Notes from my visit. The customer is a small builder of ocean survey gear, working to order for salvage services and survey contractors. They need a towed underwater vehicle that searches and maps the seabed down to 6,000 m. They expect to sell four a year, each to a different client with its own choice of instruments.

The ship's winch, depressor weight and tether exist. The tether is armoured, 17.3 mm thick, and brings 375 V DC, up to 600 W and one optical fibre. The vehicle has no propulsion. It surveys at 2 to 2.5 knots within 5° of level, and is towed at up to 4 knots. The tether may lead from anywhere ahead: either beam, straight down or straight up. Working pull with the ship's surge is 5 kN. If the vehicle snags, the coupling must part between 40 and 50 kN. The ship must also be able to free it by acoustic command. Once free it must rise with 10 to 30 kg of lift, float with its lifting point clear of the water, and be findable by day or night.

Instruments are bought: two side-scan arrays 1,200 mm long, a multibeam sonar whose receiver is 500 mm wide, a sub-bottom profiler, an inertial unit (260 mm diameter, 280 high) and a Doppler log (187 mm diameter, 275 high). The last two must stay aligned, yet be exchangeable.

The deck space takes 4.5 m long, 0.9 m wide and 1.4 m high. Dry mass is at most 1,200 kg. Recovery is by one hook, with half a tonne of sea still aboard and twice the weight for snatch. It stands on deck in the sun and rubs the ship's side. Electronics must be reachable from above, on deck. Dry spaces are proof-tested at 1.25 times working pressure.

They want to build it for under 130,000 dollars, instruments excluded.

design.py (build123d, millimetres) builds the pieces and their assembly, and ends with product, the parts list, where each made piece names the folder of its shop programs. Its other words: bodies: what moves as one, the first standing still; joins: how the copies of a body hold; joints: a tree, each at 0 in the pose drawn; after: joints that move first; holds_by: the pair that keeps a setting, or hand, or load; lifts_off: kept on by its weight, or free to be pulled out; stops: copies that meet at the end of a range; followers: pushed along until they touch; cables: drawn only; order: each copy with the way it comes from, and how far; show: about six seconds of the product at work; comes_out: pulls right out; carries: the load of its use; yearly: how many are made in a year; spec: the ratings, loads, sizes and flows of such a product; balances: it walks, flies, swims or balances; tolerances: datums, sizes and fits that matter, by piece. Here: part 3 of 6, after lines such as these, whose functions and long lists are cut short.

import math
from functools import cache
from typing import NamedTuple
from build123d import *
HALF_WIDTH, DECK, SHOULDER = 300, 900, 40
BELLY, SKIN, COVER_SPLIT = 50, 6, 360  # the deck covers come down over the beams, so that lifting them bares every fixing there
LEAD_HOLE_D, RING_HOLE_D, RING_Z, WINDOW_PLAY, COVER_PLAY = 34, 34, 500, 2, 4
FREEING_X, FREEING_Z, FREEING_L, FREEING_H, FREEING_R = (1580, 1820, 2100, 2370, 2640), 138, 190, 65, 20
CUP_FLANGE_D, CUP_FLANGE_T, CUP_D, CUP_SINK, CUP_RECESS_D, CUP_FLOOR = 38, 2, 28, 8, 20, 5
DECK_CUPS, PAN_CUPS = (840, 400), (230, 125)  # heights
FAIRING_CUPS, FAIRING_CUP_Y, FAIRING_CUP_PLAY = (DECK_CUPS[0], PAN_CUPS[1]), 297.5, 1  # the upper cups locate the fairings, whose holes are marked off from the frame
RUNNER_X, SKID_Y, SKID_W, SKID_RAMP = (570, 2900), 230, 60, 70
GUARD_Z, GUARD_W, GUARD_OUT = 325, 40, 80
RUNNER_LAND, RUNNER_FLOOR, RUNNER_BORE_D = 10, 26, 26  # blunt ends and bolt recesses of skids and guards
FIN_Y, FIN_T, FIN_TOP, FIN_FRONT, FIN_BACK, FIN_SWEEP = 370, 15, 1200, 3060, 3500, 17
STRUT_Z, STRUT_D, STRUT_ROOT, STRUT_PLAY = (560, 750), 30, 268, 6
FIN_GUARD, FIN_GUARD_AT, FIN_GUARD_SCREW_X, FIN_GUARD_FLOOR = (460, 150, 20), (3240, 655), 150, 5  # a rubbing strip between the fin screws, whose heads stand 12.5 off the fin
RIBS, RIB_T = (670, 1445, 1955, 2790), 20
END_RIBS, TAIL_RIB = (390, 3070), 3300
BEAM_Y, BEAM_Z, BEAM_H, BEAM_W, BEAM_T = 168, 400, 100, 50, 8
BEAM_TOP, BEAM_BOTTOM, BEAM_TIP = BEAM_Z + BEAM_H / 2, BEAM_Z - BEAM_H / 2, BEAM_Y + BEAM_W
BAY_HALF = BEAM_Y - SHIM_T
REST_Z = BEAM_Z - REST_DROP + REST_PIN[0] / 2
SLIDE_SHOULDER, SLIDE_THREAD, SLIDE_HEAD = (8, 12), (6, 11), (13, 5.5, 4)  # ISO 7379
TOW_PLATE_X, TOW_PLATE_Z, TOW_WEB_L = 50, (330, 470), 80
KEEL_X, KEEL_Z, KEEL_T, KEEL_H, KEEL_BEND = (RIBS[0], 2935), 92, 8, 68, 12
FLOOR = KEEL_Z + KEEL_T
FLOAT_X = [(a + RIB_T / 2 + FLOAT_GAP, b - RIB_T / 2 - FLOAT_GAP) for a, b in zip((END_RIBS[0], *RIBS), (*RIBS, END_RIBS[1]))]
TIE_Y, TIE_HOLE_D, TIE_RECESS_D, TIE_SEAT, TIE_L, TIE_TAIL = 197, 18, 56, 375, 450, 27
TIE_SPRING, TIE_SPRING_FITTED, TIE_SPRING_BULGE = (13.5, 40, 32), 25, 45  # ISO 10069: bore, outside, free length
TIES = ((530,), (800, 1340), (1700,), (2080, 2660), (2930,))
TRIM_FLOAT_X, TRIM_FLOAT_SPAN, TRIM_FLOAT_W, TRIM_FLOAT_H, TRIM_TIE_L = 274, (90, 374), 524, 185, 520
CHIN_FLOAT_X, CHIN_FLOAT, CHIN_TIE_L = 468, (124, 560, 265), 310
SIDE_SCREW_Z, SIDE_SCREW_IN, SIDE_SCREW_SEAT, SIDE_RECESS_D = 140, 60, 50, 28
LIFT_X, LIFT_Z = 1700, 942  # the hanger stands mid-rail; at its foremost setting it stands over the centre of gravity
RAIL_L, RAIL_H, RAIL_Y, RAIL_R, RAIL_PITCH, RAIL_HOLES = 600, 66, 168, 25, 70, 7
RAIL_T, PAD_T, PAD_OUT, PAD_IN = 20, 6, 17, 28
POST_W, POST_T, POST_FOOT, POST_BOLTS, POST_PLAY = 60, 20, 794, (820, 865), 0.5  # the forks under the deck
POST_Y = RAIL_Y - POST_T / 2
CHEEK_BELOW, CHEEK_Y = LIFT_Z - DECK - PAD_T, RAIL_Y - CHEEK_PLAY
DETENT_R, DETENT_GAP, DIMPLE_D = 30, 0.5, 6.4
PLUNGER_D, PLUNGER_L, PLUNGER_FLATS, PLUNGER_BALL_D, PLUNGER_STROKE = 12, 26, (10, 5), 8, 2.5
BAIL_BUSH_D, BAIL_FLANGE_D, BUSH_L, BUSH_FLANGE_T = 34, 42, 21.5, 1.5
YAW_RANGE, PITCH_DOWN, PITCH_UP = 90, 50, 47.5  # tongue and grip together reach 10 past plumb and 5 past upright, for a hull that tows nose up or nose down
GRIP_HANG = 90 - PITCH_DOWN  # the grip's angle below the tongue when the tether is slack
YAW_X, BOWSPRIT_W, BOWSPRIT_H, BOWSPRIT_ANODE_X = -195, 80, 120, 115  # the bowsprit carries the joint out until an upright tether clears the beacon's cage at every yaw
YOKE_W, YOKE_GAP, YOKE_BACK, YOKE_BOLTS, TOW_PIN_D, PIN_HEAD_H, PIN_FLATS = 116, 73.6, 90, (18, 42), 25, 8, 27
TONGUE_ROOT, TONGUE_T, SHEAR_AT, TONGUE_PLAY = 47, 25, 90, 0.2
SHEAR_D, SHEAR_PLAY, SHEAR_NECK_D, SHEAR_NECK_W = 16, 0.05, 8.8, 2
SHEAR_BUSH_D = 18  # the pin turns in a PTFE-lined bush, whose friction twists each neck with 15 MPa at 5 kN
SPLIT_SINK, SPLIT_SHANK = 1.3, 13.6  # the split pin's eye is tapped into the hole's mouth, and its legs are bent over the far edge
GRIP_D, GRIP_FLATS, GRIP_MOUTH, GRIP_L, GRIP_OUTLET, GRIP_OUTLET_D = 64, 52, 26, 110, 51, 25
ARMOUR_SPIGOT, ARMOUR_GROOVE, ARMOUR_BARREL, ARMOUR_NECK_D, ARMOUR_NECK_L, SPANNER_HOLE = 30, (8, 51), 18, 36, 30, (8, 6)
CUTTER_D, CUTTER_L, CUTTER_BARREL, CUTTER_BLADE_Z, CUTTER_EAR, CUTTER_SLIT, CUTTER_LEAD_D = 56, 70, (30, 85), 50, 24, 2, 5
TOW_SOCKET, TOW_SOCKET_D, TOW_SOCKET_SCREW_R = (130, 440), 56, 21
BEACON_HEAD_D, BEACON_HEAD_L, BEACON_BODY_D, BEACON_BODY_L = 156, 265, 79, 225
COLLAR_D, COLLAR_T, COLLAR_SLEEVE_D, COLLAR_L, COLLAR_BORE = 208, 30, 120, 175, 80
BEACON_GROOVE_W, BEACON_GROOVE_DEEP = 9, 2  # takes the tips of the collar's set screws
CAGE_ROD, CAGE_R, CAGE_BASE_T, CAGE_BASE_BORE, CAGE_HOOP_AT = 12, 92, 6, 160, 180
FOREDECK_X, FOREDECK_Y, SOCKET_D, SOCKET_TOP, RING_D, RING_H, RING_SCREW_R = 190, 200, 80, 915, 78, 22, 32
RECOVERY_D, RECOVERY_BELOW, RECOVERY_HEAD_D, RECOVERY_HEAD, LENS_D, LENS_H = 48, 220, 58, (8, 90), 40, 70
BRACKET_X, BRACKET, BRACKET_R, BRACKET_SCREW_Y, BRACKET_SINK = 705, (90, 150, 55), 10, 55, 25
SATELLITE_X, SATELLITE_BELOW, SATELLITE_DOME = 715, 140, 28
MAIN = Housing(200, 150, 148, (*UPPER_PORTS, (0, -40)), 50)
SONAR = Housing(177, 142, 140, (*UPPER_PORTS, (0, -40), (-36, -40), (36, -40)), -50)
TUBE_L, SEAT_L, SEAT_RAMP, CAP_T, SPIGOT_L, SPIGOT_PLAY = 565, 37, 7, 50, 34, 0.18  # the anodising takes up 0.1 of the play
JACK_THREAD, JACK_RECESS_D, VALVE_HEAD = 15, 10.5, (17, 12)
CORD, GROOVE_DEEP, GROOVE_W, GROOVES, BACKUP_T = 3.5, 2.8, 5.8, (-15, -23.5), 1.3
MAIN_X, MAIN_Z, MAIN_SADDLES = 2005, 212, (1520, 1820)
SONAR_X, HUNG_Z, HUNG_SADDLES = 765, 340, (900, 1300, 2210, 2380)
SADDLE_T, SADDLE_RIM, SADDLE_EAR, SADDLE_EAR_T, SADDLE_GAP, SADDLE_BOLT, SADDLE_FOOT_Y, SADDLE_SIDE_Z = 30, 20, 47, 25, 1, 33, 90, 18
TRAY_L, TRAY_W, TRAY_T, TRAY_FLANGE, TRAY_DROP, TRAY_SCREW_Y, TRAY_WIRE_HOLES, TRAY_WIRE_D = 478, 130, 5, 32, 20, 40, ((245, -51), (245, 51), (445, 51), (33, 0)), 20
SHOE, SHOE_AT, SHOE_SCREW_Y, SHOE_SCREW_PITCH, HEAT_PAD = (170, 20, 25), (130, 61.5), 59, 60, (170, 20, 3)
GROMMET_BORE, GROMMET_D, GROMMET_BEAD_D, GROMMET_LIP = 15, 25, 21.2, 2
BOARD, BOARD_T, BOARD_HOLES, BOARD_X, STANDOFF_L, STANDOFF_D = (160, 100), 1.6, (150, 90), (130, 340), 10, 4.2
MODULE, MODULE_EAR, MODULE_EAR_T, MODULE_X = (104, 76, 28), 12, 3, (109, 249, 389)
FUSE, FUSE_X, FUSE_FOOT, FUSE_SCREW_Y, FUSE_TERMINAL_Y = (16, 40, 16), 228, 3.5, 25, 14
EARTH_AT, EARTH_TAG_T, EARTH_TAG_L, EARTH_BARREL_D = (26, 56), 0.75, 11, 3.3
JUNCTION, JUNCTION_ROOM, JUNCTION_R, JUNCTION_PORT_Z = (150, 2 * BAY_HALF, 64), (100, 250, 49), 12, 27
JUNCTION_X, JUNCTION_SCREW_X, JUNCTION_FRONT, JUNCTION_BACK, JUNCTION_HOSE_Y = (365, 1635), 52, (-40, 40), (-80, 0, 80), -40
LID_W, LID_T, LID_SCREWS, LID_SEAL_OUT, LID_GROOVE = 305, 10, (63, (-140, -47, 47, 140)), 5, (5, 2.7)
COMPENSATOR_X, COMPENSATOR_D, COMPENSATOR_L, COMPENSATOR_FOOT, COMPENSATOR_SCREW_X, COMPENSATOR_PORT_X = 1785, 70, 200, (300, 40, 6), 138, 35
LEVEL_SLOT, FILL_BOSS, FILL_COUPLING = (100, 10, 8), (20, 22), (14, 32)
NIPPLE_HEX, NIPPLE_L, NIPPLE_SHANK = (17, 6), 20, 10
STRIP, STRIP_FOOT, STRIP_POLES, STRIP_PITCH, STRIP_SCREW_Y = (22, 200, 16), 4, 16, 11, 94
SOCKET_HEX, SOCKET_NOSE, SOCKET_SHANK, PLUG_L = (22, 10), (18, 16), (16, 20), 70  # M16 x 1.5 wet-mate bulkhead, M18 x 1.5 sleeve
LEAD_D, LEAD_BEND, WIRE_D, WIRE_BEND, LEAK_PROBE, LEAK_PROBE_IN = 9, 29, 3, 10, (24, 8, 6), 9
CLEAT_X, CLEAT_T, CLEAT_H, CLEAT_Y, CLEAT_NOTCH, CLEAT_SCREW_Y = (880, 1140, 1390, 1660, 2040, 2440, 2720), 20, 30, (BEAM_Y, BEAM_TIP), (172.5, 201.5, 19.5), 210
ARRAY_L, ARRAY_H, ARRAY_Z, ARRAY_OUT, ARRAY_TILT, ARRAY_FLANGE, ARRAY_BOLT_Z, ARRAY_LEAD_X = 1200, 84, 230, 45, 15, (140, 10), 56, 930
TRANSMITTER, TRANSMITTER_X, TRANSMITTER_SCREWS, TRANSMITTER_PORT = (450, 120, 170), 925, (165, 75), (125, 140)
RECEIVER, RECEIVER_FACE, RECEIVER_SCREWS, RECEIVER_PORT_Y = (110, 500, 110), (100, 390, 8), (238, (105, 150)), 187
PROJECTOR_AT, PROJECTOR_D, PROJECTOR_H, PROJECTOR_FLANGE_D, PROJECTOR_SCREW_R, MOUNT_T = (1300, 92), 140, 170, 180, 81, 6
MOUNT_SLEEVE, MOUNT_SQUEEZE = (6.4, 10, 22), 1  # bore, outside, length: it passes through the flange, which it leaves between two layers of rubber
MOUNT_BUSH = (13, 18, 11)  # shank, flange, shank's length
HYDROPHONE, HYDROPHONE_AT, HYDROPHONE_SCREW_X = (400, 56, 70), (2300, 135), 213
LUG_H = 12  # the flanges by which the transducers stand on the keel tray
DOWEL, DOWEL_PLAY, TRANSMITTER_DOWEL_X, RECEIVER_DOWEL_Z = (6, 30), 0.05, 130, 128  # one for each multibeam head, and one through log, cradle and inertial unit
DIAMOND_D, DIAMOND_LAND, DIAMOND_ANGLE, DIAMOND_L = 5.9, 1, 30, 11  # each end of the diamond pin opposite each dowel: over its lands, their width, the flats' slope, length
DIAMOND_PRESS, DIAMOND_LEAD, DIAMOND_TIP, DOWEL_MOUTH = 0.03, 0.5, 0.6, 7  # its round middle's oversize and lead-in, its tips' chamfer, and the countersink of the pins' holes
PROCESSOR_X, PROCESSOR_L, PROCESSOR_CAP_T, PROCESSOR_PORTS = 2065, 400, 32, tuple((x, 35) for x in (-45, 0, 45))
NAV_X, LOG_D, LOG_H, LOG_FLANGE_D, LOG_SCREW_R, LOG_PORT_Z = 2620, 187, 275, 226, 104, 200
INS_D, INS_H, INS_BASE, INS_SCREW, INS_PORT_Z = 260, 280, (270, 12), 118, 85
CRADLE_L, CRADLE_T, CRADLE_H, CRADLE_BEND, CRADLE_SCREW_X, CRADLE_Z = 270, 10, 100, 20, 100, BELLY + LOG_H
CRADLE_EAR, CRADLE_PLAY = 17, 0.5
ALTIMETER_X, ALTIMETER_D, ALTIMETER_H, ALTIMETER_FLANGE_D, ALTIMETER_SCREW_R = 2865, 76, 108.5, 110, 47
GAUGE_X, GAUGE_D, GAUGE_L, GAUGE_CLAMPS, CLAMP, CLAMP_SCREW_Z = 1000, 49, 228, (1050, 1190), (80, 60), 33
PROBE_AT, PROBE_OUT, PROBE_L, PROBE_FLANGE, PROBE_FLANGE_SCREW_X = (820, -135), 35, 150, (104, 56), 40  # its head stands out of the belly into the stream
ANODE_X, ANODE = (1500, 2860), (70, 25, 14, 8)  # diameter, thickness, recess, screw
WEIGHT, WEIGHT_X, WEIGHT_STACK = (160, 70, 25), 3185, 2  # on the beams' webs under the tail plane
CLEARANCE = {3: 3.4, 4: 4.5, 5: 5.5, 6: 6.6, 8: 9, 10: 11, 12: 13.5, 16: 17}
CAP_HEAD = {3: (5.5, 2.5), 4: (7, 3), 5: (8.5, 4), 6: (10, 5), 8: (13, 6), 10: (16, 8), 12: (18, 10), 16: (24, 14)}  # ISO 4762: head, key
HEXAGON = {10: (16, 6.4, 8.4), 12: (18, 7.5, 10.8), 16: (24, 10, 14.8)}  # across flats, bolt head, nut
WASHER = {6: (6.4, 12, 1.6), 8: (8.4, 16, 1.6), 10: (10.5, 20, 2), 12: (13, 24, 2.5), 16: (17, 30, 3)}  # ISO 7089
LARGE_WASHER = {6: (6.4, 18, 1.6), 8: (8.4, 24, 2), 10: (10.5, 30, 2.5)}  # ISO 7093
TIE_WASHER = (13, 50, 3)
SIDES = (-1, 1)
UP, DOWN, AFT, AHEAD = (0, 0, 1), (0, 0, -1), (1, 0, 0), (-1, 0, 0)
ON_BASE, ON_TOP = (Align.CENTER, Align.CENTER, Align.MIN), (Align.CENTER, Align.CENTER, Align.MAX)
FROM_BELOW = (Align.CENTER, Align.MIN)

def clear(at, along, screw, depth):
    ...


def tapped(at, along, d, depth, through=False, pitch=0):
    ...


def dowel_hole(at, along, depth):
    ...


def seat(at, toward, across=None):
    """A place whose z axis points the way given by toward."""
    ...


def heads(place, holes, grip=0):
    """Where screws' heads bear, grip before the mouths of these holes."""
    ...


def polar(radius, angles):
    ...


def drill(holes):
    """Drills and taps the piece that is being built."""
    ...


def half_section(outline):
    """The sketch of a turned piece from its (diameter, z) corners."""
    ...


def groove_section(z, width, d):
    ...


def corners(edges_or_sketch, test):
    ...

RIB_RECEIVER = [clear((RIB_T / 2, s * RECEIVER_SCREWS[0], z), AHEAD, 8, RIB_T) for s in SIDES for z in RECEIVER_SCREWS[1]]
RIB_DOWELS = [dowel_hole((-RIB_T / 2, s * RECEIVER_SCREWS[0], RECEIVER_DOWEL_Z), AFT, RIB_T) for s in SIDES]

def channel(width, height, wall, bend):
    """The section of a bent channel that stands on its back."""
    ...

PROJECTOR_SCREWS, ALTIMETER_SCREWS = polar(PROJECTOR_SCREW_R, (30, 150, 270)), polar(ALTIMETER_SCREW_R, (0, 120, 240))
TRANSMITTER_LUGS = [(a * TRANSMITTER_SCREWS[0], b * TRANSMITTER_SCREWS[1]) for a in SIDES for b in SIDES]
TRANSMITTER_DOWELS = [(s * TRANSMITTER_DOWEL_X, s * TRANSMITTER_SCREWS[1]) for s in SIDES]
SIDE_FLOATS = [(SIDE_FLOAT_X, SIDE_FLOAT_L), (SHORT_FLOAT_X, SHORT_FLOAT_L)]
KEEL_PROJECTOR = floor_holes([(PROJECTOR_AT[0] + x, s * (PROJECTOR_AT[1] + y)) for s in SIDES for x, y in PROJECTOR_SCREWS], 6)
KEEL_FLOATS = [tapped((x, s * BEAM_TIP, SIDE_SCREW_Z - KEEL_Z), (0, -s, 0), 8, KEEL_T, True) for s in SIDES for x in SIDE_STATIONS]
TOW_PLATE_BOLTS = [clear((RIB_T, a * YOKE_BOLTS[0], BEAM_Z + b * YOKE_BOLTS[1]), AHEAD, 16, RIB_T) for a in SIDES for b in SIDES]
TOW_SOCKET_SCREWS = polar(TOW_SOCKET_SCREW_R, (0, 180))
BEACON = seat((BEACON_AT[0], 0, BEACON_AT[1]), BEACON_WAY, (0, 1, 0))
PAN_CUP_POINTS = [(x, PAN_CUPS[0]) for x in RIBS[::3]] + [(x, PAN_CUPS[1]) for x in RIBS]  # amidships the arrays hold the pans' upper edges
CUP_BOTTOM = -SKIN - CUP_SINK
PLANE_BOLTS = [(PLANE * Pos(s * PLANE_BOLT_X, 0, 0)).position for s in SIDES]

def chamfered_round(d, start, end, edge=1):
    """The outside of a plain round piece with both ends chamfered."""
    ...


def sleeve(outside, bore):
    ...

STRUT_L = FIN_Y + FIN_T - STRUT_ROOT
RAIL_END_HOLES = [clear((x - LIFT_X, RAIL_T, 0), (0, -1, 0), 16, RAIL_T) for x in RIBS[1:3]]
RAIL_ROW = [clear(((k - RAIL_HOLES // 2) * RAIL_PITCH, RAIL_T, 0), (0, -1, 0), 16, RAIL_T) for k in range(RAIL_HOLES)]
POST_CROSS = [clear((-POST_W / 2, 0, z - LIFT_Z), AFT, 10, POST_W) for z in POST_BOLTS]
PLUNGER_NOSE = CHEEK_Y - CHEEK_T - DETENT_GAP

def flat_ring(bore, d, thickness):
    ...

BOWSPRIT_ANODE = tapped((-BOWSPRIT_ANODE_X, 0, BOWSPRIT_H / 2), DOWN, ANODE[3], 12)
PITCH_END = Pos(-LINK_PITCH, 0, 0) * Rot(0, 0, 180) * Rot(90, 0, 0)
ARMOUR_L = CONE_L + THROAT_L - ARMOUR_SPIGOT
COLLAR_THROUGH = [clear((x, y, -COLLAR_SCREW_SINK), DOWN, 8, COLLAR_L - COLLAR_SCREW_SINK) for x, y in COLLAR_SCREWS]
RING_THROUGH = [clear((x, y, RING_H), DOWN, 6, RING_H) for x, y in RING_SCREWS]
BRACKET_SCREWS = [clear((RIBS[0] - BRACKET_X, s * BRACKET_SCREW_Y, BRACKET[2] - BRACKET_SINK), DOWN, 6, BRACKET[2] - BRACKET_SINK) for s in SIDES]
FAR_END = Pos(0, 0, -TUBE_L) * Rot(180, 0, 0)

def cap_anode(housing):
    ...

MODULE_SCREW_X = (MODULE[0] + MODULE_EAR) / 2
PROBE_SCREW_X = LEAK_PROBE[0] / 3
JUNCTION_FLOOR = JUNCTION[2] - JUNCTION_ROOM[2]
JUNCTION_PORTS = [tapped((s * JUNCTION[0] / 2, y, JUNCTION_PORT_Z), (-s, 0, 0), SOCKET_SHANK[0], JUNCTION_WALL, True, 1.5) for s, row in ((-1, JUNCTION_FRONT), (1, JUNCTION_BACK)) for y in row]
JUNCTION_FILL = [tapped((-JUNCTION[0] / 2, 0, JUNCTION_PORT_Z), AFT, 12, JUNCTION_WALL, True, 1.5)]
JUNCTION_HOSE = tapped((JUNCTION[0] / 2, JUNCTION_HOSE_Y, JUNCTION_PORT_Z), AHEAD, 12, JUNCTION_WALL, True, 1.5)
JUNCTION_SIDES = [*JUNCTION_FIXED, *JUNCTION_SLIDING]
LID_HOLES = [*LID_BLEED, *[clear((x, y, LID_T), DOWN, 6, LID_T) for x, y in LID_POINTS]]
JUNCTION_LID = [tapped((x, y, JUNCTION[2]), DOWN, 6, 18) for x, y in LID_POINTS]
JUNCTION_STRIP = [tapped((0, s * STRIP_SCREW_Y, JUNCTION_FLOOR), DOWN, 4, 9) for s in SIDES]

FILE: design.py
def junction_room(out=0):
    """The oil room's outline, or one that runs round it."""
    with BuildSketch() as room:
        RectangleRounded(JUNCTION_ROOM[0] + 2 * out, JUNCTION_ROOM[1] + 2 * out, JUNCTION_R + out)
    return room.sketch


@cache
def make_junction_box():
    with BuildPart() as box:
        Box(*JUNCTION, align=ON_BASE)
        extrude(Pos(0, 0, JUNCTION_FLOOR) * junction_room(), JUNCTION_ROOM[2], mode=Mode.SUBTRACT)
        with BuildSketch(Plane.XY.offset(JUNCTION[2])):  # the O-ring's groove
            add(junction_room(LID_SEAL_OUT + LID_GROOVE[0] / 2))
            add(junction_room(LID_SEAL_OUT - LID_GROOVE[0] / 2), mode=Mode.SUBTRACT)
        extrude(amount=-LID_GROOVE[1], mode=Mode.SUBTRACT)
        drill([*JUNCTION_PORTS, *JUNCTION_FILL, JUNCTION_HOSE, *JUNCTION_SIDES, *JUNCTION_LID, *JUNCTION_STRIP])
    return box.part

@cache
def make_junction_lid():
    """Of the same plastic as its box, so that the two shrink alike."""
    with BuildPart() as lid:
        with BuildSketch():
            RectangleRounded(JUNCTION[0], LID_W, 8)
        extrude(amount=LID_T)
        drill(LID_HOLES)
    return lid.part


LOG_SCREWS, INS_SCREWS = polar(LOG_SCREW_R, (45, 135, 225, 315)), [(a * INS_SCREW, b * INS_SCREW) for a in SIDES for b in SIDES]
CRADLE_LOG = [tapped((x, y, 0), UP, 8, CRADLE_T, True) for x, y in LOG_SCREWS]
CRADLE_INS = [tapped((x, y, CRADLE_T), DOWN, 8, CRADLE_T, True) for x, y in INS_SCREWS]
CRADLE_SIDES = [tapped((a * CRADLE_SCREW_X, s * BAY_HALF, BEAM_Z - CRADLE_Z), (0, -s, 0), 8, CRADLE_T, True) for s in SIDES for a in SIDES]
NAV_DOWELS = polar(LOG_SCREW_R, (90, 270))
CRADLE_DOWELS = [dowel_hole((x, y, CRADLE_T), DOWN, CRADLE_T) for x, y in NAV_DOWELS]


def cradle_window():
    with BuildSketch() as window:
        Circle(LOG_D / 2 - CRADLE_BEND)
    return window.sketch


@cache
def make_navigation_cradle():
    """The inertial unit stands on it and the Doppler log hangs under it, so that their axes stay in line."""
    with BuildPart() as cradle:
        extrude(Plane.YZ * channel(2 * BAY_HALF, CRADLE_H, CRADLE_T, CRADLE_BEND), CRADLE_L / 2 + CRADLE_EAR, both=True)
        with Locations(*[(s * (CRADLE_L + CRADLE_EAR) / 2, 0, 0) for s in SIDES]):  # leaves the ears that lie on the rest pins
            Box(CRADLE_EAR, 2 * BAY_HALF, REST_Z - CRADLE_Z, align=ON_BASE, mode=Mode.SUBTRACT)
        extrude(cradle_window(), CRADLE_T, UP, mode=Mode.SUBTRACT)
        drill([*CRADLE_LOG, *CRADLE_INS, *CRADLE_SIDES, *CRADLE_DOWELS])
    return cradle.part


DIAMOND_END = [(DIAMOND_D - 2 * DIAMOND_TIP, 0), (DIAMOND_D, DIAMOND_TIP), (DIAMOND_D, DIAMOND_L), (DOWEL[0] + DIAMOND_PRESS, DIAMOND_L + DIAMOND_LEAD)]
DIAMOND_OUTSIDE = [*DIAMOND_END, *[(d, DOWEL[1] - z) for d, z in DIAMOND_END[::-1]]]


def diamond_section():
    """Four flats that leave two lands on the x axis."""
    slope = math.tan(math.radians(DIAMOND_ANGLE))
    long = (math.sqrt(DIAMOND_D ** 2 - DIAMOND_LAND ** 2) + DIAMOND_LAND / slope) / 2
    with BuildSketch() as section:
        Polygon((long, 0), (0, long * slope), (-long, 0), (0, -long * slope), align=None)
    return section.sketch


@cache
def make_diamond_pin():
    """Clocks a multibeam head, or the log and the inertial unit, about the dowel, and leaves the distance between the two holes free.
    It is pressed in until it stands DIAMOND_OUT proud, with its lands square to the line to the dowel within 3 degrees."""
    with BuildPart() as pin:
        revolve(sleeve(DIAMOND_OUTSIDE, 0), Axis.Z)
        with BuildSketch(Plane.XY, Plane.XY.offset(DOWEL[1] - DIAMOND_L)):
            Circle(DIAMOND_D)
            add(diamond_section(), mode=Mode.SUBTRACT)
        extrude(amount=DIAMOND_L, mode=Mode.SUBTRACT)
    return pin.part


CLAMP_HOLES = [clear((s * CLAMP_SCREW_Z, CLAMP[1], 0), (0, -1, 0), 6, CLAMP[1] - SADDLE_GAP) for s in SIDES]


@cache
def make_gauge_clamp():
    """Squeezes the depth gauge against a beam's web, which lies at y = 0."""
    with BuildPart() as clamp:
        with BuildSketch():
            with Locations((0, SADDLE_GAP)):
                RectangleRounded(CLAMP[0], CLAMP[1] - SADDLE_GAP, 2, align=FROM_BELOW)
            SlotOverall(2 * GAUGE_D, GAUGE_D, rotation=90, mode=Mode.SUBTRACT)
        extrude(amount=CLEAT_T / 2, both=True)
        drill(CLAMP_HOLES)
    return clamp.part


CLEAT_HOLE = [clear((CLEAT_SCREW_Y, -CLEAT_H, 0), (0, 1, 0), 6, CLEAT_H)]


@cache
def make_cable_cleat():
    """Holds six leads under a beam's flange, which lies at y = 0."""
    with BuildPart() as cleat:
        with BuildSketch():
            with Locations((CLEAT_Y[0], 0)):
                RectangleRounded(CLEAT_Y[1] - CLEAT_Y[0], CLEAT_H, 2, align=(Align.MIN, Align.MAX))
            with Locations((CLEAT_NOTCH[0], 0)):
                RectangleRounded(CLEAT_NOTCH[1] - CLEAT_NOTCH[0], 2 * CLEAT_NOTCH[2], 4, align=(Align.MIN, Align.CENTER), mode=Mode.SUBTRACT)
        extrude(amount=CLEAT_T / 2, both=True)
        drill(CLEAT_HOLE)
    return cleat.part


# ================================================================ bought: connectors, sonars and sensors
SOCKET_TIP = SOCKET_HEX[1] + SOCKET_NOSE[1]
SOCKET_KEY = (5, 0)


@cache
def socket_nose():
    with BuildPart(mode=Mode.PRIVATE) as nose:
        with BuildSketch():
            RegularPolygon(SOCKET_HEX[0] / 2, 6, major_radius=False)
        extrude(amount=SOCKET_HEX[1])
        Cylinder(SOCKET_NOSE[0] / 2, SOCKET_TIP, align=ON_BASE)
        with Locations((*SOCKET_KEY, SOCKET_TIP)):
            Box(3, 3, 10, align=ON_TOP, mode=Mode.SUBTRACT)
    return nose.part


def add_sockets(ports, sunk=0):
    """Gives the unit that is being built its sockets; on a round wall they stand on a boss."""
    with Locations(*ports):
        add(socket_nose())
        if sunk:
            Cylinder(SOCKET_HEX[0] * 0.65, sunk, align=ON_TOP)


@cache
def make_bulkhead_socket():
    with BuildPart() as socket:
        Cylinder(SOCKET_SHANK[0] / 2, SOCKET_SHANK[1], align=ON_TOP)
        add_sockets([Location()])
    return socket.part


@cache
def make_tow_socket():
    with BuildPart() as socket:
        Cylinder(SOCKET_SHANK[0] / 2, SOCKET_SHANK[1], align=ON_TOP)
        Cylinder(TOW_SOCKET_D / 2, SOCKET_HEX[1], align=ON_BASE)
        bolt_holes(TOW_SOCKET_SCREWS, 6)
        add_sockets([Location()])
    return socket.part


@cache
def make_lead_plug():
    with BuildPart() as plug:
        revolve(half_section([(0, SOCKET_TIP), (SOCKET_NOSE[0], SOCKET_TIP), (SOCKET_NOSE[0], SOCKET_HEX[1]), (24, SOCKET_HEX[1]), (24, 38), (19, 40), (19, 58), (LEAD_D + 3, PLUG_L), (0, PLUG_L)]), Axis.Z)
        with Locations((*SOCKET_KEY, SOCKET_TIP)):
            Box(2.6, 2.6, 8, align=ON_TOP)
    return plug.part


def bolt_holes(points, screw):
    with Locations(*points):
        Hole(CLEARANCE[screw] / 2)


def dowel_seats(mouths):
    with Locations(*mouths):
        Cylinder((DOWEL[0] + DOWEL_PLAY) / 2, LUG_H, align=ON_BASE, mode=Mode.SUBTRACT)


ARRAY_PORT = seat((-ARRAY_L / 2, 0, ARRAY_OUT / 2), AHEAD)
ARRAY_BOLTS = [(x - LIFT_X, s * ARRAY_BOLT_Z) for x in RIBS[1:3] for s in SIDES]


def side_scan_array(side):
    """Its back lies on z = 0, and its face looks down by ARRAY_TILT."""
    lean = side * ARRAY_H / 2 * math.tan(math.radians(ARRAY_TILT))
    with BuildPart() as array:
        with BuildSketch(Plane.YZ) as section:
            Polygon((-ARRAY_H / 2, 0), (ARRAY_H / 2, 0), (ARRAY_H / 2, ARRAY_OUT - lean), (-ARRAY_H / 2, ARRAY_OUT + lean), align=None)
            fillet(corners(section, lambda v: v.Y > 0), 6)
        extrude(amount=ARRAY_L / 2, both=True)
        with BuildSketch():
            with Locations(*[(x - LIFT_X, 0) for x in RIBS[1:3]]):
                RectangleRounded(60, ARRAY_FLANGE[0], 12)
        extrude(amount=ARRAY_FLANGE[1])
        bolt_holes(ARRAY_BOLTS, 10)
        add_sockets([ARRAY_PORT])
    return array.part


@cache
def make_port_array():
    return side_scan_array(-1)


@cache
def make_starboard_array():
    return side_scan_array(1)


SILL = FLOOR - BELLY  # transducers are built with their faces at z = 0
TRANSMITTER_SOCKET = seat((TRANSMITTER_PORT[0], -TRANSMITTER[1] / 2, TRANSMITTER_PORT[1]), (0, -1, 0))


@cache
def make_multibeam_transmitter():
    with BuildPart() as head:
        with BuildSketch():
            RectangleRounded(*TRANSMITTER[:2], 10)
        extrude(amount=TRANSMITTER[2])
        chamfer(head.edges().group_by(Axis.Z)[-1], 6)
        with BuildSketch(Plane.XY.offset(SILL)):
            RectangleRounded(2 * TRANSMITTER_SCREWS[0] + 40, 2 * TRANSMITTER_SCREWS[1] + 26, 10)
        extrude(amount=LUG_H)
        bolt_holes(TRANSMITTER_LUGS, 8)
        dowel_seats([(x, y, SILL) for x, y in TRANSMITTER_DOWELS])
        add_sockets([TRANSMITTER_SOCKET])
    return head.part


RECEIVER_SOCKET = seat((0, RECEIVER_PORT_Y, RECEIVER_FACE[2] + RECEIVER[2]), UP)
RECEIVER_HOLES = [tapped((RECEIVER[0] / 2, h.at[1], h.at[2] - BELLY), AHEAD, 8, 18) for h in RIB_RECEIVER]


@cache
def make_multibeam_receiver():
    with BuildPart() as head:
        with Locations((0, 0, RECEIVER_FACE[2])):
            Box(*RECEIVER, align=ON_BASE)
        fillet(head.edges().filter_by(Axis.Y), 6)
        with BuildSketch():
            RectangleRounded(RECEIVER_FACE[0] - 4, RECEIVER_FACE[1], 10)
        extrude(amount=RECEIVER_FACE[2])
        drill(RECEIVER_HOLES)
        dowel_seats([seat((RECEIVER[0] / 2, hole.at[1], hole.at[2] - BELLY), AHEAD) for hole in RIB_DOWELS])
        add_sockets([RECEIVER_SOCKET])
    return head.part


PROJECTOR_SEAT = SILL + MOUNT_T - MOUNT_SQUEEZE
PROJECTOR_SOCKET = seat((-PROJECTOR_D / 2 - 2, 0, 2 * SILL), AHEAD)


def flanged_can(d, height, flange_d, flange_z, screws, hole_d):
    with BuildPart(mode=Mode.PRIVATE) as can:
        Cylinder(d / 2, height, align=ON_BASE)
        fillet(can.edges().filter_by(GeomType.CIRCLE), d / 20)
        with Locations((0, 0, flange_z)):
            Cylinder(flange_d / 2, LUG_H, align=ON_BASE)
        with Locations(*screws):
            Hole(hole_d / 2)
    return can.part


@cache
def make_profiler_projector():
    with BuildPart() as projector:
        add(flanged_can(PROJECTOR_D, PROJECTOR_H, PROJECTOR_FLANGE_D, PROJECTOR_SEAT, polar(PROJECTOR_SCREW_R, range(30, 360, 60)), MOUNT_BUSH[0]))
        add_sockets([PROJECTOR_SOCKET], 6)
    return projector.part


@cache
def make_projector_mount():
    with BuildPart() as ring:
        Cylinder(PROJECTOR_FLANGE_D / 2, MOUNT_T, align=ON_BASE)
        Hole(PROJECTOR_D / 2 + WINDOW_PLAY)
        with Locations(*PROJECTOR_SCREWS):
            Hole(MOUNT_SLEEVE[1] / 2 + 0.25)
    return ring.part


@cache
def make_mount_sleeve():
    return flat_ring(*MOUNT_SLEEVE)


@cache
def make_mount_bush():
    shank, flange, length = MOUNT_BUSH
    with BuildPart() as bush:
        revolve(sleeve([(shank, -length), (shank, 0), (flange, 0), (flange, MOUNT_T)], MOUNT_SLEEVE[1]), Axis.Z)
    return bush.part


HYDROPHONE_SOCKET = seat((-20, 0, HYDROPHONE[2]), UP)


@cache
def make_hydrophone_array():
    with BuildPart() as array:
        with BuildSketch():
            RectangleRounded(*HYDROPHONE[:2], 10)
        extrude(amount=HYDROPHONE[2])
        with BuildSketch(Plane.XY.offset(SILL)):
            RectangleRounded(2 * HYDROPHONE_SCREW_X + 24, HYDROPHONE[1] + 10, 10)
        extrude(amount=LUG_H)
        bolt_holes([(s * HYDROPHONE_SCREW_X, 0) for s in SIDES], 8)
        add_sockets([HYDROPHONE_SOCKET])
    return array.part


PROCESSOR_SOCKETS = [Pos(x, y, 0) for x, y in PROCESSOR_PORTS]


@cache
def make_multibeam_processor():
    with BuildPart() as bottle:
        Cylinder(SONAR.d / 2, PROCESSOR_L, align=ON_TOP)
        chamfer(bottle.edges().filter_by(GeomType.CIRCLE), 4)
        for z in (-PROCESSOR_CAP_T, PROCESSOR_CAP_T - PROCESSOR_L):  # the caps' seams
            revolve(groove_section(z, 1.5, SONAR.d - 3), Axis.Z, mode=Mode.SUBTRACT)
        add_sockets(PROCESSOR_SOCKETS)
    return bottle.part


LOG_SOCKET = seat((0, LOG_D / 2 + 2, LOG_PORT_Z), (0, 1, 0))


@cache
def make_doppler_log():
    with BuildPart() as log:
        Cylinder(LOG_D / 2, LOG_H, align=ON_BASE)
        chamfer(log.edges().group_by(Axis.Z)[0], 15)
        with PolarLocations(LOG_D / 4, 4, 45):  # four beams, splayed
            with Locations(Rot(0, -15, 0)):
                Cylinder(LOG_D / 7, 16, mode=Mode.SUBTRACT)
        with Locations((0, 0, LOG_H)):
            Cylinder(LOG_FLANGE_D / 2, LUG_H, align=ON_TOP)
        bolt_holes(LOG_SCREWS, 8)
        dowel_seats([(x, y, LOG_H - LUG_H) for x, y in NAV_DOWELS])
        add_sockets([LOG_SOCKET], 6)
    return log.part


INS_SOCKET = seat((INS_D / 2 + 2, 0, INS_PORT_Z), AFT)


@cache
def make_inertial_unit():
    with BuildPart() as unit:
        Cylinder(INS_D / 2, INS_H, align=ON_BASE)
        fillet(unit.edges().group_by(Axis.Z)[-1], 40)
        with BuildSketch():
            RectangleRounded(INS_BASE[0], INS_BASE[0], 15)
        extrude(amount=INS_BASE[1])
        bolt_holes(INS_SCREWS, 8)
        dowel_seats(NAV_DOWELS)
        add_sockets([INS_SOCKET], 6)
    return unit.part


ALTIMETER_SOCKET, GAUGE_SOCKET, PROBE_SOCKET = (Pos(0, 0, z) for z in (ALTIMETER_H, GAUGE_L, PROBE_L))
BEACON_SOCKET = seat((0, 0, -BEACON_BODY_L), DOWN)


@cache
def make_altimeter():
    with BuildPart() as altimeter:
        add(flanged_can(ALTIMETER_D, ALTIMETER_H, ALTIMETER_FLANGE_D, SILL, ALTIMETER_SCREWS, CLEARANCE[6]))
        add_sockets([ALTIMETER_SOCKET])
    return altimeter.part


@cache
def make_depth_gauge():
    with BuildPart() as gauge:
        Cylinder(GAUGE_D / 2, GAUGE_L, align=ON_BASE)
        chamfer(gauge.edges().filter_by(GeomType.CIRCLE), 3)
        Cylinder(3, 12, align=ON_BASE, mode=Mode.SUBTRACT)  # the pressure port
        add_sockets([GAUGE_SOCKET])
    return gauge.part


@cache
def make_sound_velocity_probe():
    with BuildPart() as probe:
        Cylinder(GAUGE_D / 2, PROBE_L, align=ON_BASE)
        chamfer(probe.edges().filter_by(GeomType.CIRCLE), 3)
        with Locations((0, 0, 6)):  # the sound path, which the sea flows through
            Box(GAUGE_D, GAUGE_D / 2, 20, align=ON_BASE, mode=Mode.SUBTRACT)
        with BuildSketch(Plane.XY.offset(PROBE_OUT + SILL)):
            SlotOverall(*PROBE_FLANGE)
        extrude(amount=LUG_H)
        bolt_holes([(s * PROBE_FLANGE_SCREW_X, 0) for s in SIDES], 6)
        add_sockets([PROBE_SOCKET])
    return probe.part


@cache
def make_positioning_beacon():
    with BuildPart() as beacon:
        Cylinder(BEACON_HEAD_D / 2, BEACON_HEAD_L, align=ON_BASE)
        fillet(beacon.edges().group_by(Axis.Z)[-1], 45)
        revolve(groove_section(CAGE_HOOP_AT - 30, 4, BEACON_HEAD_D - 4), Axis.Z, mode=Mode.SUBTRACT)  # the transducer's joint
        Cylinder(BEACON_BODY_D / 2, BEACON_BODY_L, align=ON_TOP)
        chamfer(beacon.edges().group_by(Axis.Z)[0], 2)
        revolve(groove_section(-(COLLAR_T + BEACON_GROOVE_W) / 2, BEACON_GROOVE_W, BEACON_BODY_D - 2 * BEACON_GROOVE_DEEP), Axis.Z, mode=Mode.SUBTRACT)
        add_sockets([BEACON_SOCKET])
    return beacon.part


def recovery_body(crown):
    with BuildPart() as beacon:
        revolve(sleeve([(RECOVERY_D - 4, -RECOVERY_BELOW), (RECOVERY_D, 2 - RECOVERY_BELOW), (RECOVERY_D, RECOVERY_HEAD[0]), (RECOVERY_HEAD_D, RECOVERY_HEAD[0]), (RECOVERY_HEAD_D, RECOVERY_HEAD[1])], 0), Axis.Z)
        fillet(beacon.edges().group_by(Axis.Z)[-1], crown)
    return beacon.part


@cache
def make_strobe():
    return recovery_body(5)


@cache
def make_strobe_lens():
    with BuildPart() as lens:
        Cylinder(LENS_D / 2, LENS_H, align=ON_BASE)
        fillet(lens.edges().group_by(Axis.Z)[-1], LENS_D / 2 - 4)
    return lens.part


@cache
def make_radio_beacon():
    return recovery_body(22)


@cache
def make_satellite_beacon():
    with BuildPart() as beacon:
        Cylinder(RECOVERY_HEAD_D / 2, SATELLITE_DOME, align=ON_BASE)
        fillet(beacon.edges().group_by(Axis.Z)[-1], 18)
        Cylinder(RECOVERY_D / 2, SATELLITE_BELOW, align=ON_TOP)
        chamfer(beacon.edges().group_by(Axis.Z)[0], 2)
    return beacon.part


@cache
def make_module(fins):
    """A cased electronics module with two mounting ears, sockets in its sides, and cooling grooves."""
    with BuildPart() as module:
        Box(*MODULE, align=ON_BASE)
        Box(MODULE[0] + 2 * MODULE_EAR, MODULE[1] / 2, MODULE_EAR_T, align=ON_BASE)
        bolt_holes([(s * MODULE_SCREW_X, 0) for s in SIDES], 4)
        with Locations((0, 0, MODULE[2])):
            with GridLocations(0, MODULE[1] / (fins + 1), 1, fins):
                Box(MODULE[0], 3, 4, align=ON_TOP, mode=Mode.SUBTRACT)
        with Locations((0, 0, MODULE[2] / 2)):
            with GridLocations(MODULE[0] / 2, MODULE[1], 2, 2):
                Box(16, 4, 10, mode=Mode.SUBTRACT)
    return module.part


@cache
def make_grommet():
    """The easy-fit kind: a flange on one side of the tray, and a tapered bead that is pushed through to the other."""
    bead = [(TRAY_WIRE_D - 1, -GROMMET_LIP), (GROMMET_BEAD_D, 0), (TRAY_WIRE_D, 0)]
    flange = [(TRAY_WIRE_D, TRAY_T), (GROMMET_D, TRAY_T), (GROMMET_D, TRAY_T + GROMMET_LIP)]
    with BuildPart() as grommet:
        revolve(sleeve([*bead, *flange], GROMMET_BORE), Axis.Z)
    return grommet.part


@cache
def make_fuse_holder():
    with BuildPart() as holder:
        Box(*FUSE, align=ON_BASE)
        fillet(holder.edges().filter_by(Axis.Y).group_by(Axis.Z)[-1], 3)
        Box(FUSE[0] - 4, 2 * FUSE_SCREW_Y + 10, FUSE_FOOT, align=ON_BASE)
        bolt_holes([(0, s * FUSE_SCREW_Y) for s in SIDES], 4)
    return holder.part


@cache
def make_earth_tag():
    with BuildPart() as tag:
        with BuildSketch():
            Circle(4)
            Rectangle(EARTH_TAG_L - 4, 2.8, align=(Align.MIN, Align.CENTER))
            Circle(2.15, mode=Mode.SUBTRACT)
        extrude(amount=EARTH_TAG_T)
        with BuildSketch(Plane.YZ.offset(EARTH_TAG_L)):
            with Locations((0, EARTH_BARREL_D / 2 + 0.2)):
                Circle(EARTH_BARREL_D / 2)
        extrude(amount=-4.8)
    return tag.part


@cache
def make_leak_probe():
    with BuildPart() as probe:
        Box(*LEAK_PROBE, align=ON_BASE)
        fillet(probe.edges().filter_by(Axis.Z), 2)
        bolt_holes([(PROBE_SCREW_X, 0)], 3)
    return probe.part


@cache
def make_terminal_strip():
    with BuildPart() as strip:
        Box(STRIP[0], STRIP[1], STRIP_FOOT, align=ON_BASE)
        with GridLocations(0, STRIP_PITCH, 1, STRIP_POLES):
            Box(STRIP[0], STRIP_PITCH - 2, STRIP[2], align=ON_BASE)
            with Locations(*[(s * STRIP[0] / 4, 0, STRIP[2]) for s in SIDES]):
                Cylinder(3, 3, align=ON_TOP, mode=Mode.SUBTRACT)
        bolt_holes([(0, s * STRIP_SCREW_Y) for s in SIDES], 4)
    return strip.part


@cache
def make_heat_pad():
    with BuildPart() as pad:
        Box(*HEAT_PAD, align=ON_BASE)
    return pad.part


def add_nipple(place):
    """A hose's swaged end, on its hexagon."""
    with BuildSketch(Plane(place)) as hexagon:
        RegularPolygon(NIPPLE_HEX[0] / 2, 6, major_radius=False)
    extrude(hexagon.sketch, NIPPLE_HEX[1])
    with Locations(place):
        Cylinder(LEAD_D / 2 + 2, NIPPLE_L, align=ON_BASE)


@cache
def make_hose_nipple():
    with BuildPart() as nipple:
        Cylinder(6, NIPPLE_SHANK, align=ON_TOP)
        add_nipple(Location())
        Hole(2)
    return nipple.part


COMPENSATOR_AXIS = COMPENSATOR_D / 2 + COMPENSATOR_FOOT[2] / 2
COMPENSATOR_PORTS = [seat((s * COMPENSATOR_PORT_X, COMPENSATOR_D / 2 - 2, COMPENSATOR_AXIS), (0, 1, 0)) for s in SIDES]


@cache
def make_oil_compensator():
    with BuildPart() as compensator:
        with Locations(seat((0, 0, COMPENSATOR_AXIS), AFT)):
            Cylinder(COMPENSATOR_D / 2, COMPENSATOR_L)
        with BuildSketch():
            RectangleRounded(*COMPENSATOR_FOOT[:2], 8)
        extrude(amount=COMPENSATOR_FOOT[2])
        with Locations((0, 0, COMPENSATOR_AXIS + COMPENSATOR_D / 2)):  # the sea reaches the piston through this slot, which shows its level
            Box(*LEVEL_SLOT, align=ON_TOP, mode=Mode.SUBTRACT)
        with Locations(seat((COMPENSATOR_L / 2, 0, COMPENSATOR_AXIS), AFT)):
            Cylinder(FILL_BOSS[0] / 2, FILL_BOSS[1], align=ON_BASE)
        with Locations(((COMPENSATOR_L + FILL_BOSS[1]) / 2, 0, COMPENSATOR_AXIS)):  # the self-sealing coupling faces the freeing port
            Cylinder(FILL_COUPLING[0] / 2, FILL_COUPLING[1], align=ON_BASE)
        bolt_holes([(s * COMPENSATOR_SCREW_X, 0) for s in SIDES], 6)
        for port in COMPENSATOR_PORTS:
            add_nipple(port)
    return compensator.part


@cache
def make_anode():
    d, thickness, recess, screw = ANODE
    with BuildPart() as anode:
        Cylinder(d / 2, thickness, align=ON_BASE)
        fillet(anode.edges().group_by(Axis.Z)[-1], 0.4 * thickness)
        with Locations((0, 0, thickness)):
            CounterBoreHole(CLEARANCE[screw] / 2, 1.25 * screw, recess)
    return anode.part


@cache
def make_trim_weight():
    with BuildPart() as weight:
        Box(*WEIGHT, align=ON_BASE)
        fillet(weight.edges().filter_by(Axis.Z), 8)
        bolt_holes([(s * WEIGHT[0] / 4, 0) for s in SIDES], 8)
    return weight.part


# ================================================================ bought: standard parts
def hexagon_socket(top, key, depth):
    with BuildSketch(Plane.XY.offset(top)) as socket:
        RegularPolygon(key / 2, 6, major_radius=False)
    extrude(socket.sketch, -depth, mode=Mode.SUBTRACT)


@cache
def make_cap_screw(d, length):
    head, key = CAP_HEAD[d]
    with BuildPart() as screw:
        revolve(sleeve([(d - 1, -length), (d, 0.5 - length), (d, 0), (head, 0), (head, 0.9 * d), (head - 0.2 * d, d)], 0), Axis.Z)
        hexagon_socket(d, key, 0.55 * d)
    return screw.part


@cache
def make_shoulder_screw():
    """Its shoulder seats on z = 0."""
    (shank, length), (d, reach), (head, height, key) = SLIDE_SHOULDER, SLIDE_THREAD, SLIDE_HEAD
    with BuildPart() as screw:
        revolve(sleeve([(d - 1, -reach), (d, 0.5 - reach), (d, 0), (shank, 0), (shank, length), *chamfered_round(head, length, length + height, 0.5)], 0), Axis.Z)
        hexagon_socket(length + height, key, 0.6 * height)
    return screw.part


@cache
def make_countersunk_screw(d, length):
    with BuildPart() as screw:
        revolve(sleeve([(d, -length), (d, -0.62 * d), (2.24 * d, 0)], 0), Axis.Z)
        hexagon_socket(0, CAP_HEAD[d][1] - 1, 0.4 * d)
    return screw.part


@cache
def make_button_screw(d, length):
    with BuildPart() as screw:
        revolve(sleeve([(d, -length), (d, 0), (1.75 * d, 0), (1.75 * d, 0.1 * d), (1.5 * d, 0.3 * d), (0.8 * d, 0.55 * d)], 0), Axis.Z)
        hexagon_socket(0.55 * d, CAP_HEAD[d][1] - 1, 0.3 * d)
    return screw.part


@cache
def make_set_screw(d, length):
    with BuildPart() as screw:
        revolve(sleeve(chamfered_round(d, -length, 0, 0.6), 0), Axis.Z)
        hexagon_socket(0, d / 2, d / 2)
    return screw.part


@cache
def make_washer_screw(d, length):
    _, outside, thickness = WASHER[d]
    with BuildPart() as screw:
        Cylinder(outside / 2, thickness, align=ON_BASE)
        with Locations((0, 0, thickness)):
            add(make_cap_screw(d, length))
    return screw.part


@cache
def make_hexagon_bolt(d, length):
    with BuildPart() as bolt:
        with BuildSketch():
            RegularPolygon(HEXAGON[d][0] / 2, 6, major_radius=False)
        extrude(amount=HEXAGON[d][1])
        Cylinder(d / 2, length, align=ON_TOP)
    return bolt.part


@cache
def make_lock_nut(d):
    flats, _, height = HEXAGON[d]
    with BuildPart() as nut:
        with BuildSketch():
            RegularPolygon(flats / 2, 6, major_radius=False)
        extrude(amount=height)
        Cylinder(0.45 * flats, height + 0.3 * d, align=ON_BASE)
        Hole(d / 2)
    return nut.part


@cache
def make_washer(d):
    return flat_ring(*WASHER[d])


@cache
def make_large_washer(d):
    return flat_ring(*LARGE_WASHER[d])


@cache
def make_tie_washer():
    return flat_ring(*TIE_WASHER)


@cache
def make_tie_rod(length):
    with BuildPart() as rod:
        revolve(sleeve(chamfered_round(12, -length, 0, 0.6), 0), Axis.Z)
    return rod.part


@cache
def make_pin(d, length):
    with BuildPart() as pin:
        revolve(sleeve(chamfered_round(d, 0, length, d / 10), 0), Axis.Z)
    return pin.part


@cache
def make_split_pin(wire=3.6, eye=7.1, legs=(29, 25), spread=60):
    """ISO 1234 4 x 25 as fitted: the eye's foot is at z = 0, and the legs are opened behind the shear pin."""
    gap, turn = wire / 100, math.radians(spread)
    inside, middle = (eye - wire) / 2 + gap, 8 - eye / 2
    foot = (middle ** 2 + gap ** 2 - inside ** 2) / (2 * (inside - gap))
    waist = ((foot + gap) * inside / (foot + inside), foot * middle / (foot + inside))
    with BuildPart() as pin:
        for side, length in zip((1, -1), legs):
            with BuildSketch() as section:  # half-round wire
                Circle(wire / 2)
                with Locations((side * (gap - wire), 0)):
                    Rectangle(2 * wire, 2 * wire, mode=Mode.SUBTRACT)
            with BuildLine(Plane.XZ) as leg:
                shank = Line((side * gap, 0), (side * gap, -SPLIT_SHANK))
                bend = JernArc(shank @ 1, shank % 1, wire, side * spread)
                Line(bend @ 1, bend @ 1 + (bend % 1) * (length - SPLIT_SHANK - wire * turn))
            sweep(section.sketch, path=leg.line)
        with BuildLine(Plane.XZ) as loop:
            rise = TangentArc((-gap, 0), (-waist[0], waist[1]), tangent=(0, 1))
            crown = TangentArc((-waist[0], waist[1]), waist, tangent=rise % 1)
            TangentArc(waist, (gap, 0), tangent=crown % 1)
        sweep(section.sketch, path=loop.line)
    return pin.part


@cache
def make_ball_plunger():
    """Its nose lies on z = 0, with a rolled lip that keeps the ball in."""
    room = [(PLUNGER_BALL_D + 0.1, -0.6 * PLUNGER_L), (PLUNGER_BALL_D + 0.1, -0.5), (PLUNGER_BALL_D - 0.2, -0.5), (PLUNGER_BALL_D - 0.2, 0)]
    with BuildPart() as body:
        revolve(half_section([(0, -PLUNGER_L), *chamfered_round(PLUNGER_D, -PLUNGER_L, 0), *room[::-1], (0, room[0][1])]), Axis.Z)
        with Locations(*[(s * PLUNGER_FLATS[0], 0, 0) for s in SIDES]):
            Box(PLUNGER_FLATS[0], PLUNGER_D, PLUNGER_FLATS[1], align=ON_TOP, mode=Mode.SUBTRACT)
    return body.part


@cache
def make_plunger_ball():
    with BuildPart() as ball:
        Sphere(PLUNGER_BALL_D / 2)
    return ball.part


@cache
def make_standoff():
    return flat_ring(3, STANDOFF_D, STANDOFF_L)


@cache
def make_flanged_bush(bore, d, flange):
    tip = BUSH_FLANGE_T - BUSH_L
    with BuildPart() as bush:
        revolve(sleeve([(d - 1.4, tip), (d, tip + 1.2), (d, 0), (flange, 0), (flange, BUSH_FLANGE_T)], bore), Axis.Z)
    return bush.part


@cache
def make_shear_bush():
    with BuildPart() as bush:
        revolve(sleeve(chamfered_round(SHEAR_BUSH_D, -TONGUE_T / 2, TONGUE_T / 2, 0.4), SHEAR_D), Axis.Z)
    return bush.part


def o_ring_bore(housing):
    return housing.bore - 6


@cache
def make_o_ring(housing):
    with BuildPart() as ring:
        Torus((o_ring_bore(housing) + CORD) / 2, CORD / 2)
    return ring.part

@cache
def make_lid_o_ring():
    """As it lies in its groove."""
    with BuildPart() as ring:
        with BuildSketch(Plane.XZ) as cord:
            with Locations((JUNCTION_ROOM[0] / 2 + LID_SEAL_OUT, 0)):
                Circle(CORD / 2)
        sweep(cord.sketch, path=junction_room(LID_SEAL_OUT).wire())
    return ring.part


@cache
def make_backup_ring(housing):
    return flat_ring(housing.bore - 2 * GROOVE_DEEP, housing.bore, BACKUP_T)


@cache
def make_vent_plug():
    with BuildPart() as plug:
        revolve(sleeve([(10, -12), (12, -11), (12, 0), (17, 0), (17, 2.5), (16, 3)], 0), Axis.Z)
        hexagon_socket(3, 6, 7)
    return plug.part


@cache
def make_relief_valve():
    with BuildPart() as valve:
        with BuildSketch():
            RegularPolygon(VALVE_HEAD[0] / 2, 6, major_radius=False)
        extrude(amount=VALVE_HEAD[1])
        revolve(sleeve([(10, -12), (12, -11), (12, 0)], 4), Axis.Z)
        with Locations((0, 0, VALVE_HEAD[1])):  # the poppet lies under the rim
            Cylinder(6, 2, align=ON_TOP, mode=Mode.SUBTRACT)
    return valve.part


EYE_SHANK = 17


@cache
def make_handling_ring():
    with BuildPart() as eye:  # DIN 580 M10
        revolve(sleeve([(8, -EYE_SHANK), (10, 1 - EYE_SHANK), (10, 0), (25, 0), (25, 3.6), (5.6, 8)], 0), Axis.Z)
        with Locations(Location((0, 0, 22.5), (90, 0, 0))):
            Torus(17.5, 5)
    return eye.part


# ================================================================ where every copy sits
FLIP = Rot(180, 0, 0)


def outward(x, y, z, side):
    return seat((x, side * y, z), (0, side, 0), AFT)


def on_each(places, locals_):
    return [place * local for place in places for local in locals_]


def heads_on(places, holes, grip=0):
    return [head for place in places for head in heads(place, holes, grip)]


def raised(places, height):
    return [place * Pos(0, 0, height) for place in places]


BEAMS = [Pos(0, -BEAM_Y, BEAM_Z) * FLIP, Pos(0, BEAM_Y, BEAM_Z)]
RIB_PLACES, END_RIB_PLACES = [Pos(x, 0, 0) for x in RIBS], [Pos(x, 0, 0) for x in END_RIBS]
KEEL, TOW_PLATE = Pos(0, 0, KEEL_Z), Pos(TOW_PLATE_X, 0, 0)
FLOATS = [Pos(sum(span) / 2, 0, BEAM_TOP) for span in FLOAT_X]
TIE_FEET = [Pos(x, s * TIE_Y, BEAM_TOP) for bay in TIES for x in bay for s in SIDES]
TRIM_TIES = [Pos(TRIM_FLOAT_X, s * TIE_Y, BEAM_Z) for s in SIDES]
TRIM_SEATS = on_each(TRIM_TIES, [turn * Pos(0, 0, BEAM_H / 2 + TRIM_FLOAT_H - TIE_SPRING_FITTED) for turn in (Location(), FLIP)])
CHIN_TIES = [Pos(CHIN_FLOAT_X, s * TIE_Y, BEAM_BOTTOM) for s in SIDES]
FLOAT_SEATS = raised(TIE_FEET, TIE_SEAT) + TRIM_SEATS + on_each(raised(CHIN_TIES, TIE_SPRING_FITTED - CHIN_FLOAT[2]), [FLIP])
SIDE_FLOAT_PLACES = [Pos(x, s * BEAM_TIP, 0) * Rot(0, 0, turn) for x, _ in SIDE_FLOATS for s, turn in zip(SIDES, (180, 0))]
SIDE_SEATS = heads(KEEL, KEEL_FLOATS, SIDE_SCREW_SEAT)
CUPS = [outward(x, HALF_WIDTH, z, s) for s in SIDES for x, z in [(x, z) for x in RIBS for z in DECK_CUPS] + PAN_CUP_POINTS]
CUPS += [outward(x, FAIRING_CUP_Y, z, s) for s in SIDES for x in END_RIBS for z in FAIRING_CUPS]
CUP_SEATS = raised(CUPS, CUP_BOTTOM + CUP_FLOOR)
SKIDS, GUARDS = [Pos(0, s * SKID_Y, BELLY) * FLIP for s in SIDES], [outward(0, HALF_WIDTH, GUARD_Z, s) for s in SIDES]
RUNNER_SEATS = on_each(SKIDS + GUARDS, [Pos(x, 0, RUNNER_FLOOR) for x in RIBS])
STRUTS = [outward(x, STRUT_ROOT, z, s) for s in SIDES for x in (END_RIBS[1], TAIL_RIB) for z in STRUT_Z]
STRUT_SEATS = raised(STRUTS, STRUT_L)
PLANE_SEATS = [outward(p.X, FIN_Y + FIN_T, p.Z, s) for s in SIDES for p in PLANE_BOLTS]
FIN_GUARDS = [outward(FIN_GUARD_AT[0], FIN_Y + FIN_T, FIN_GUARD_AT[1], s) for s in SIDES]
FIN_GUARD_SEATS = [Pos(s * FIN_GUARD_SCREW_X, 0, FIN_GUARD_FLOOR) for s in SIDES]
FIN_GUARD_BACKS = [Pos(s * FIN_GUARD_SCREW_X, 0, -FIN_T) * FLIP for s in SIDES]

LIFT = Pos(LIFT_X, 0, LIFT_Z)
RAILS = [LIFT * Rot(0, 0, turn) * Pos(0, RAIL_Y, 0) for turn in (180, 0)]
RAIL_SEATS = heads_on(RAILS, RAIL_END_HOLES)
POSTS = [Pos(x, s * POST_Y, LIFT_Z) for x in RIBS[1:3] for s in SIDES]
POST_SEATS = heads_on(POSTS, POST_CROSS)
POST_NUT_SEATS = [place * Pos(0, 0, -POST_W) * FLIP for place in POST_SEATS]
CHEEKS = [seat((LIFT_X, s * CHEEK_Y, LIFT_Z), (0, -s, 0), (s, 0, 0)) for s in SIDES]
HANGER_TIE = Pos(LIFT_X, 0, DECK + PAD_T)
HANGER_BOLTS = heads_on(RAILS, [RAIL_ROW[RAIL_HOLES // 2 + s] for s in SIDES])
PLUNGERS = [outward(LIFT_X, PLUNGER_NOSE, LIFT_Z + DETENT_R, s) for s in SIDES]
BALL_SUNK = PLUNGER_BALL_D / math.sqrt(2) - DIMPLE_D / 2 - DETENT_GAP  # its centre behind the nose, as it lies in the dimple
BALL_OUT = PLUNGER_BALL_D / 2 - PLUNGER_STROKE - BALL_SUNK

BOWSPRIT, YAW = Pos(TOW_PLATE_X, 0, BEAM_Z), Pos(YAW_X, 0, BEAM_Z)
TONGUE = YAW * PITCH_END * Rot(0, 0, -PITCH_DOWN)  # with the tether slack, the tongue hangs on its lower stop and the grip hangs plumb
SHEAR_AXIS = TONGUE * Pos(SHEAR_AT, 0, 0) * Rot(0, 0, -GRIP_HANG)
GRIP = SHEAR_AXIS * seat((0, 0, 0), AFT, (0, 1, 0))
TETHER_WAY = GRIP.z_axis.direction
TOW_PINS, SHEAR_HEAD = raised([YAW, TONGUE], YOKE_W / 2), SHEAR_AXIS * Pos(0, 0, GRIP_FLATS / 2)
TOW_NUT_SEATS, YOKE_SEATS = raised(on_each([YAW, TONGUE], [FLIP]), YOKE_W / 2), heads(TOW_PLATE, TOW_PLATE_BOLTS)
ARMOUR = GRIP * Pos(0, 0, GRIP_L)
CUTTER = ARMOUR * Pos(0, 0, ARMOUR_L - ARMOUR_NECK_L) * Rot(0, 0, 90)
BOOT = CUTTER * Pos(0, 0, CUTTER_L)

FOREDECK = [Pos(FOREDECK_X, s * FOREDECK_Y, SOCKET_TOP) * Rot(0, 0, turn) for s, turn in zip(SIDES, (180, 0))]
STROBE, RADIO = raised(FOREDECK, RING_H)
DECK_BRACKET = Pos(BRACKET_X, 0, DECK)
COLLAR_SEATS, RING_SEATS, BRACKET_SEATS = heads(BEACON, COLLAR_THROUGH), heads_on(FOREDECK, RING_THROUGH), heads(DECK_BRACKET, BRACKET_SCREWS)

MAIN_AT, SONAR_AT = seat((MAIN_X, 0, MAIN_Z), AFT, (0, 1, 0)), seat((SONAR_X, 0, HUNG_Z), AHEAD, (0, -1, 0))
HOUSINGS = ((MAIN_AT, MAIN), (SONAR_AT, SONAR))
TRAYS = MAIN_TRAY, SONAR_TRAY = [place * seat((0, -TRAY_DROP, -SPIGOT_L), (0, 1, 0), DOWN) for place, _ in HOUSINGS]
DISCS = [place * Pos(0, 0, -SPIGOT_L - TRAY_L) * FLIP for place, _ in HOUSINGS]
BLIND_ENDS = [place * FAR_END for place, _ in HOUSINGS]
BOARDS = on_each(TRAYS, [Pos(x, 0, STANDOFF_L) for x in BOARD_X])
MODULES = on_each(TRAYS, [Pos(x, 0, 0) * FLIP for x in MODULE_X])[:5]
FLOOR_SADDLES = [seat((x, 0, MAIN_Z), AHEAD, (0, 1, 0)) for x in MAIN_SADDLES]
BEAM_SADDLES = [seat((x, 0, HUNG_Z), AFT, (0, 1, 0)) for x in HUNG_SADDLES]
FLOOR_CAPS, BEAM_CAPS = on_each(FLOOR_SADDLES, [FLIP]), on_each(BEAM_SADDLES, [FLIP])
JUNCTIONS = [Pos(x, 0, REST_Z) for x in JUNCTION_X]
LIDS = raised(JUNCTIONS, JUNCTION[2])
COMPENSATOR = outward(COMPENSATOR_X, BEAM_TIP, FREEING_Z, -1)
CRADLE, LOG, INS = Pos(NAV_X, 0, CRADLE_Z), Pos(NAV_X, 0, BELLY), Pos(NAV_X, 0, CRADLE_Z + CRADLE_T)
TRANSMITTER_AT, RECEIVER_AT = Pos(TRANSMITTER_X, 0, BELLY), Pos(RIBS[0] - (RIB_T + RECEIVER[0]) / 2, 0, BELLY)
PROJECTORS = [Pos(PROJECTOR_AT[0], s * PROJECTOR_AT[1], BELLY) for s in SIDES]
HYDROPHONES = [Pos(HYDROPHONE_AT[0], s * HYDROPHONE_AT[1], BELLY) for s in SIDES]
ARRAYS = [outward(LIFT_X, HALF_WIDTH, ARRAY_Z, s) for s in SIDES]
PROCESSOR, ALTIMETER = seat((PROCESSOR_X, 0, HUNG_Z), AHEAD, (0, -1, 0)), Pos(ALTIMETER_X, 0, BELLY)
WEB_Y = BEAM_Y + BEAM_T
PROBE, GAUGE = Pos(*PROBE_AT, BELLY - PROBE_OUT), seat((GAUGE_X, WEB_Y + GAUGE_D / 2, BEAM_Z), AFT)
CLAMPS = [seat((x, WEB_Y, BEAM_Z), AHEAD, UP) for x in GAUGE_CLAMPS]
CLEATS = [seat((x, 0, BEAM_BOTTOM), (s, 0, 0), (0, s, 0)) for s in SIDES for x in CLEAT_X]
ANODES = [outward(x, WEB_Y, BEAM_Z, s) for s in SIDES for x in ANODE_X] + heads(BOWSPRIT, [BOWSPRIT_ANODE])
CAP_ANODES = [head for place, housing in HOUSINGS for head in heads(place * FAR_END, [cap_anode(housing)])]
TAIL_WEIGHTS = [outward(WEIGHT_X, WEB_Y + k * WEIGHT[2], BEAM_Z, s) for k in range(WEIGHT_STACK) for s in SIDES]
MOUNTS = heads(KEEL, KEEL_PROJECTOR)
DIAMOND_OUT = (DOWEL[1] - CRADLE_T) / 2
NAV_DOWEL, NAV_DIAMOND = (CRADLE * Pos(x, y, -DIAMOND_OUT) for x, y in NAV_DOWELS)
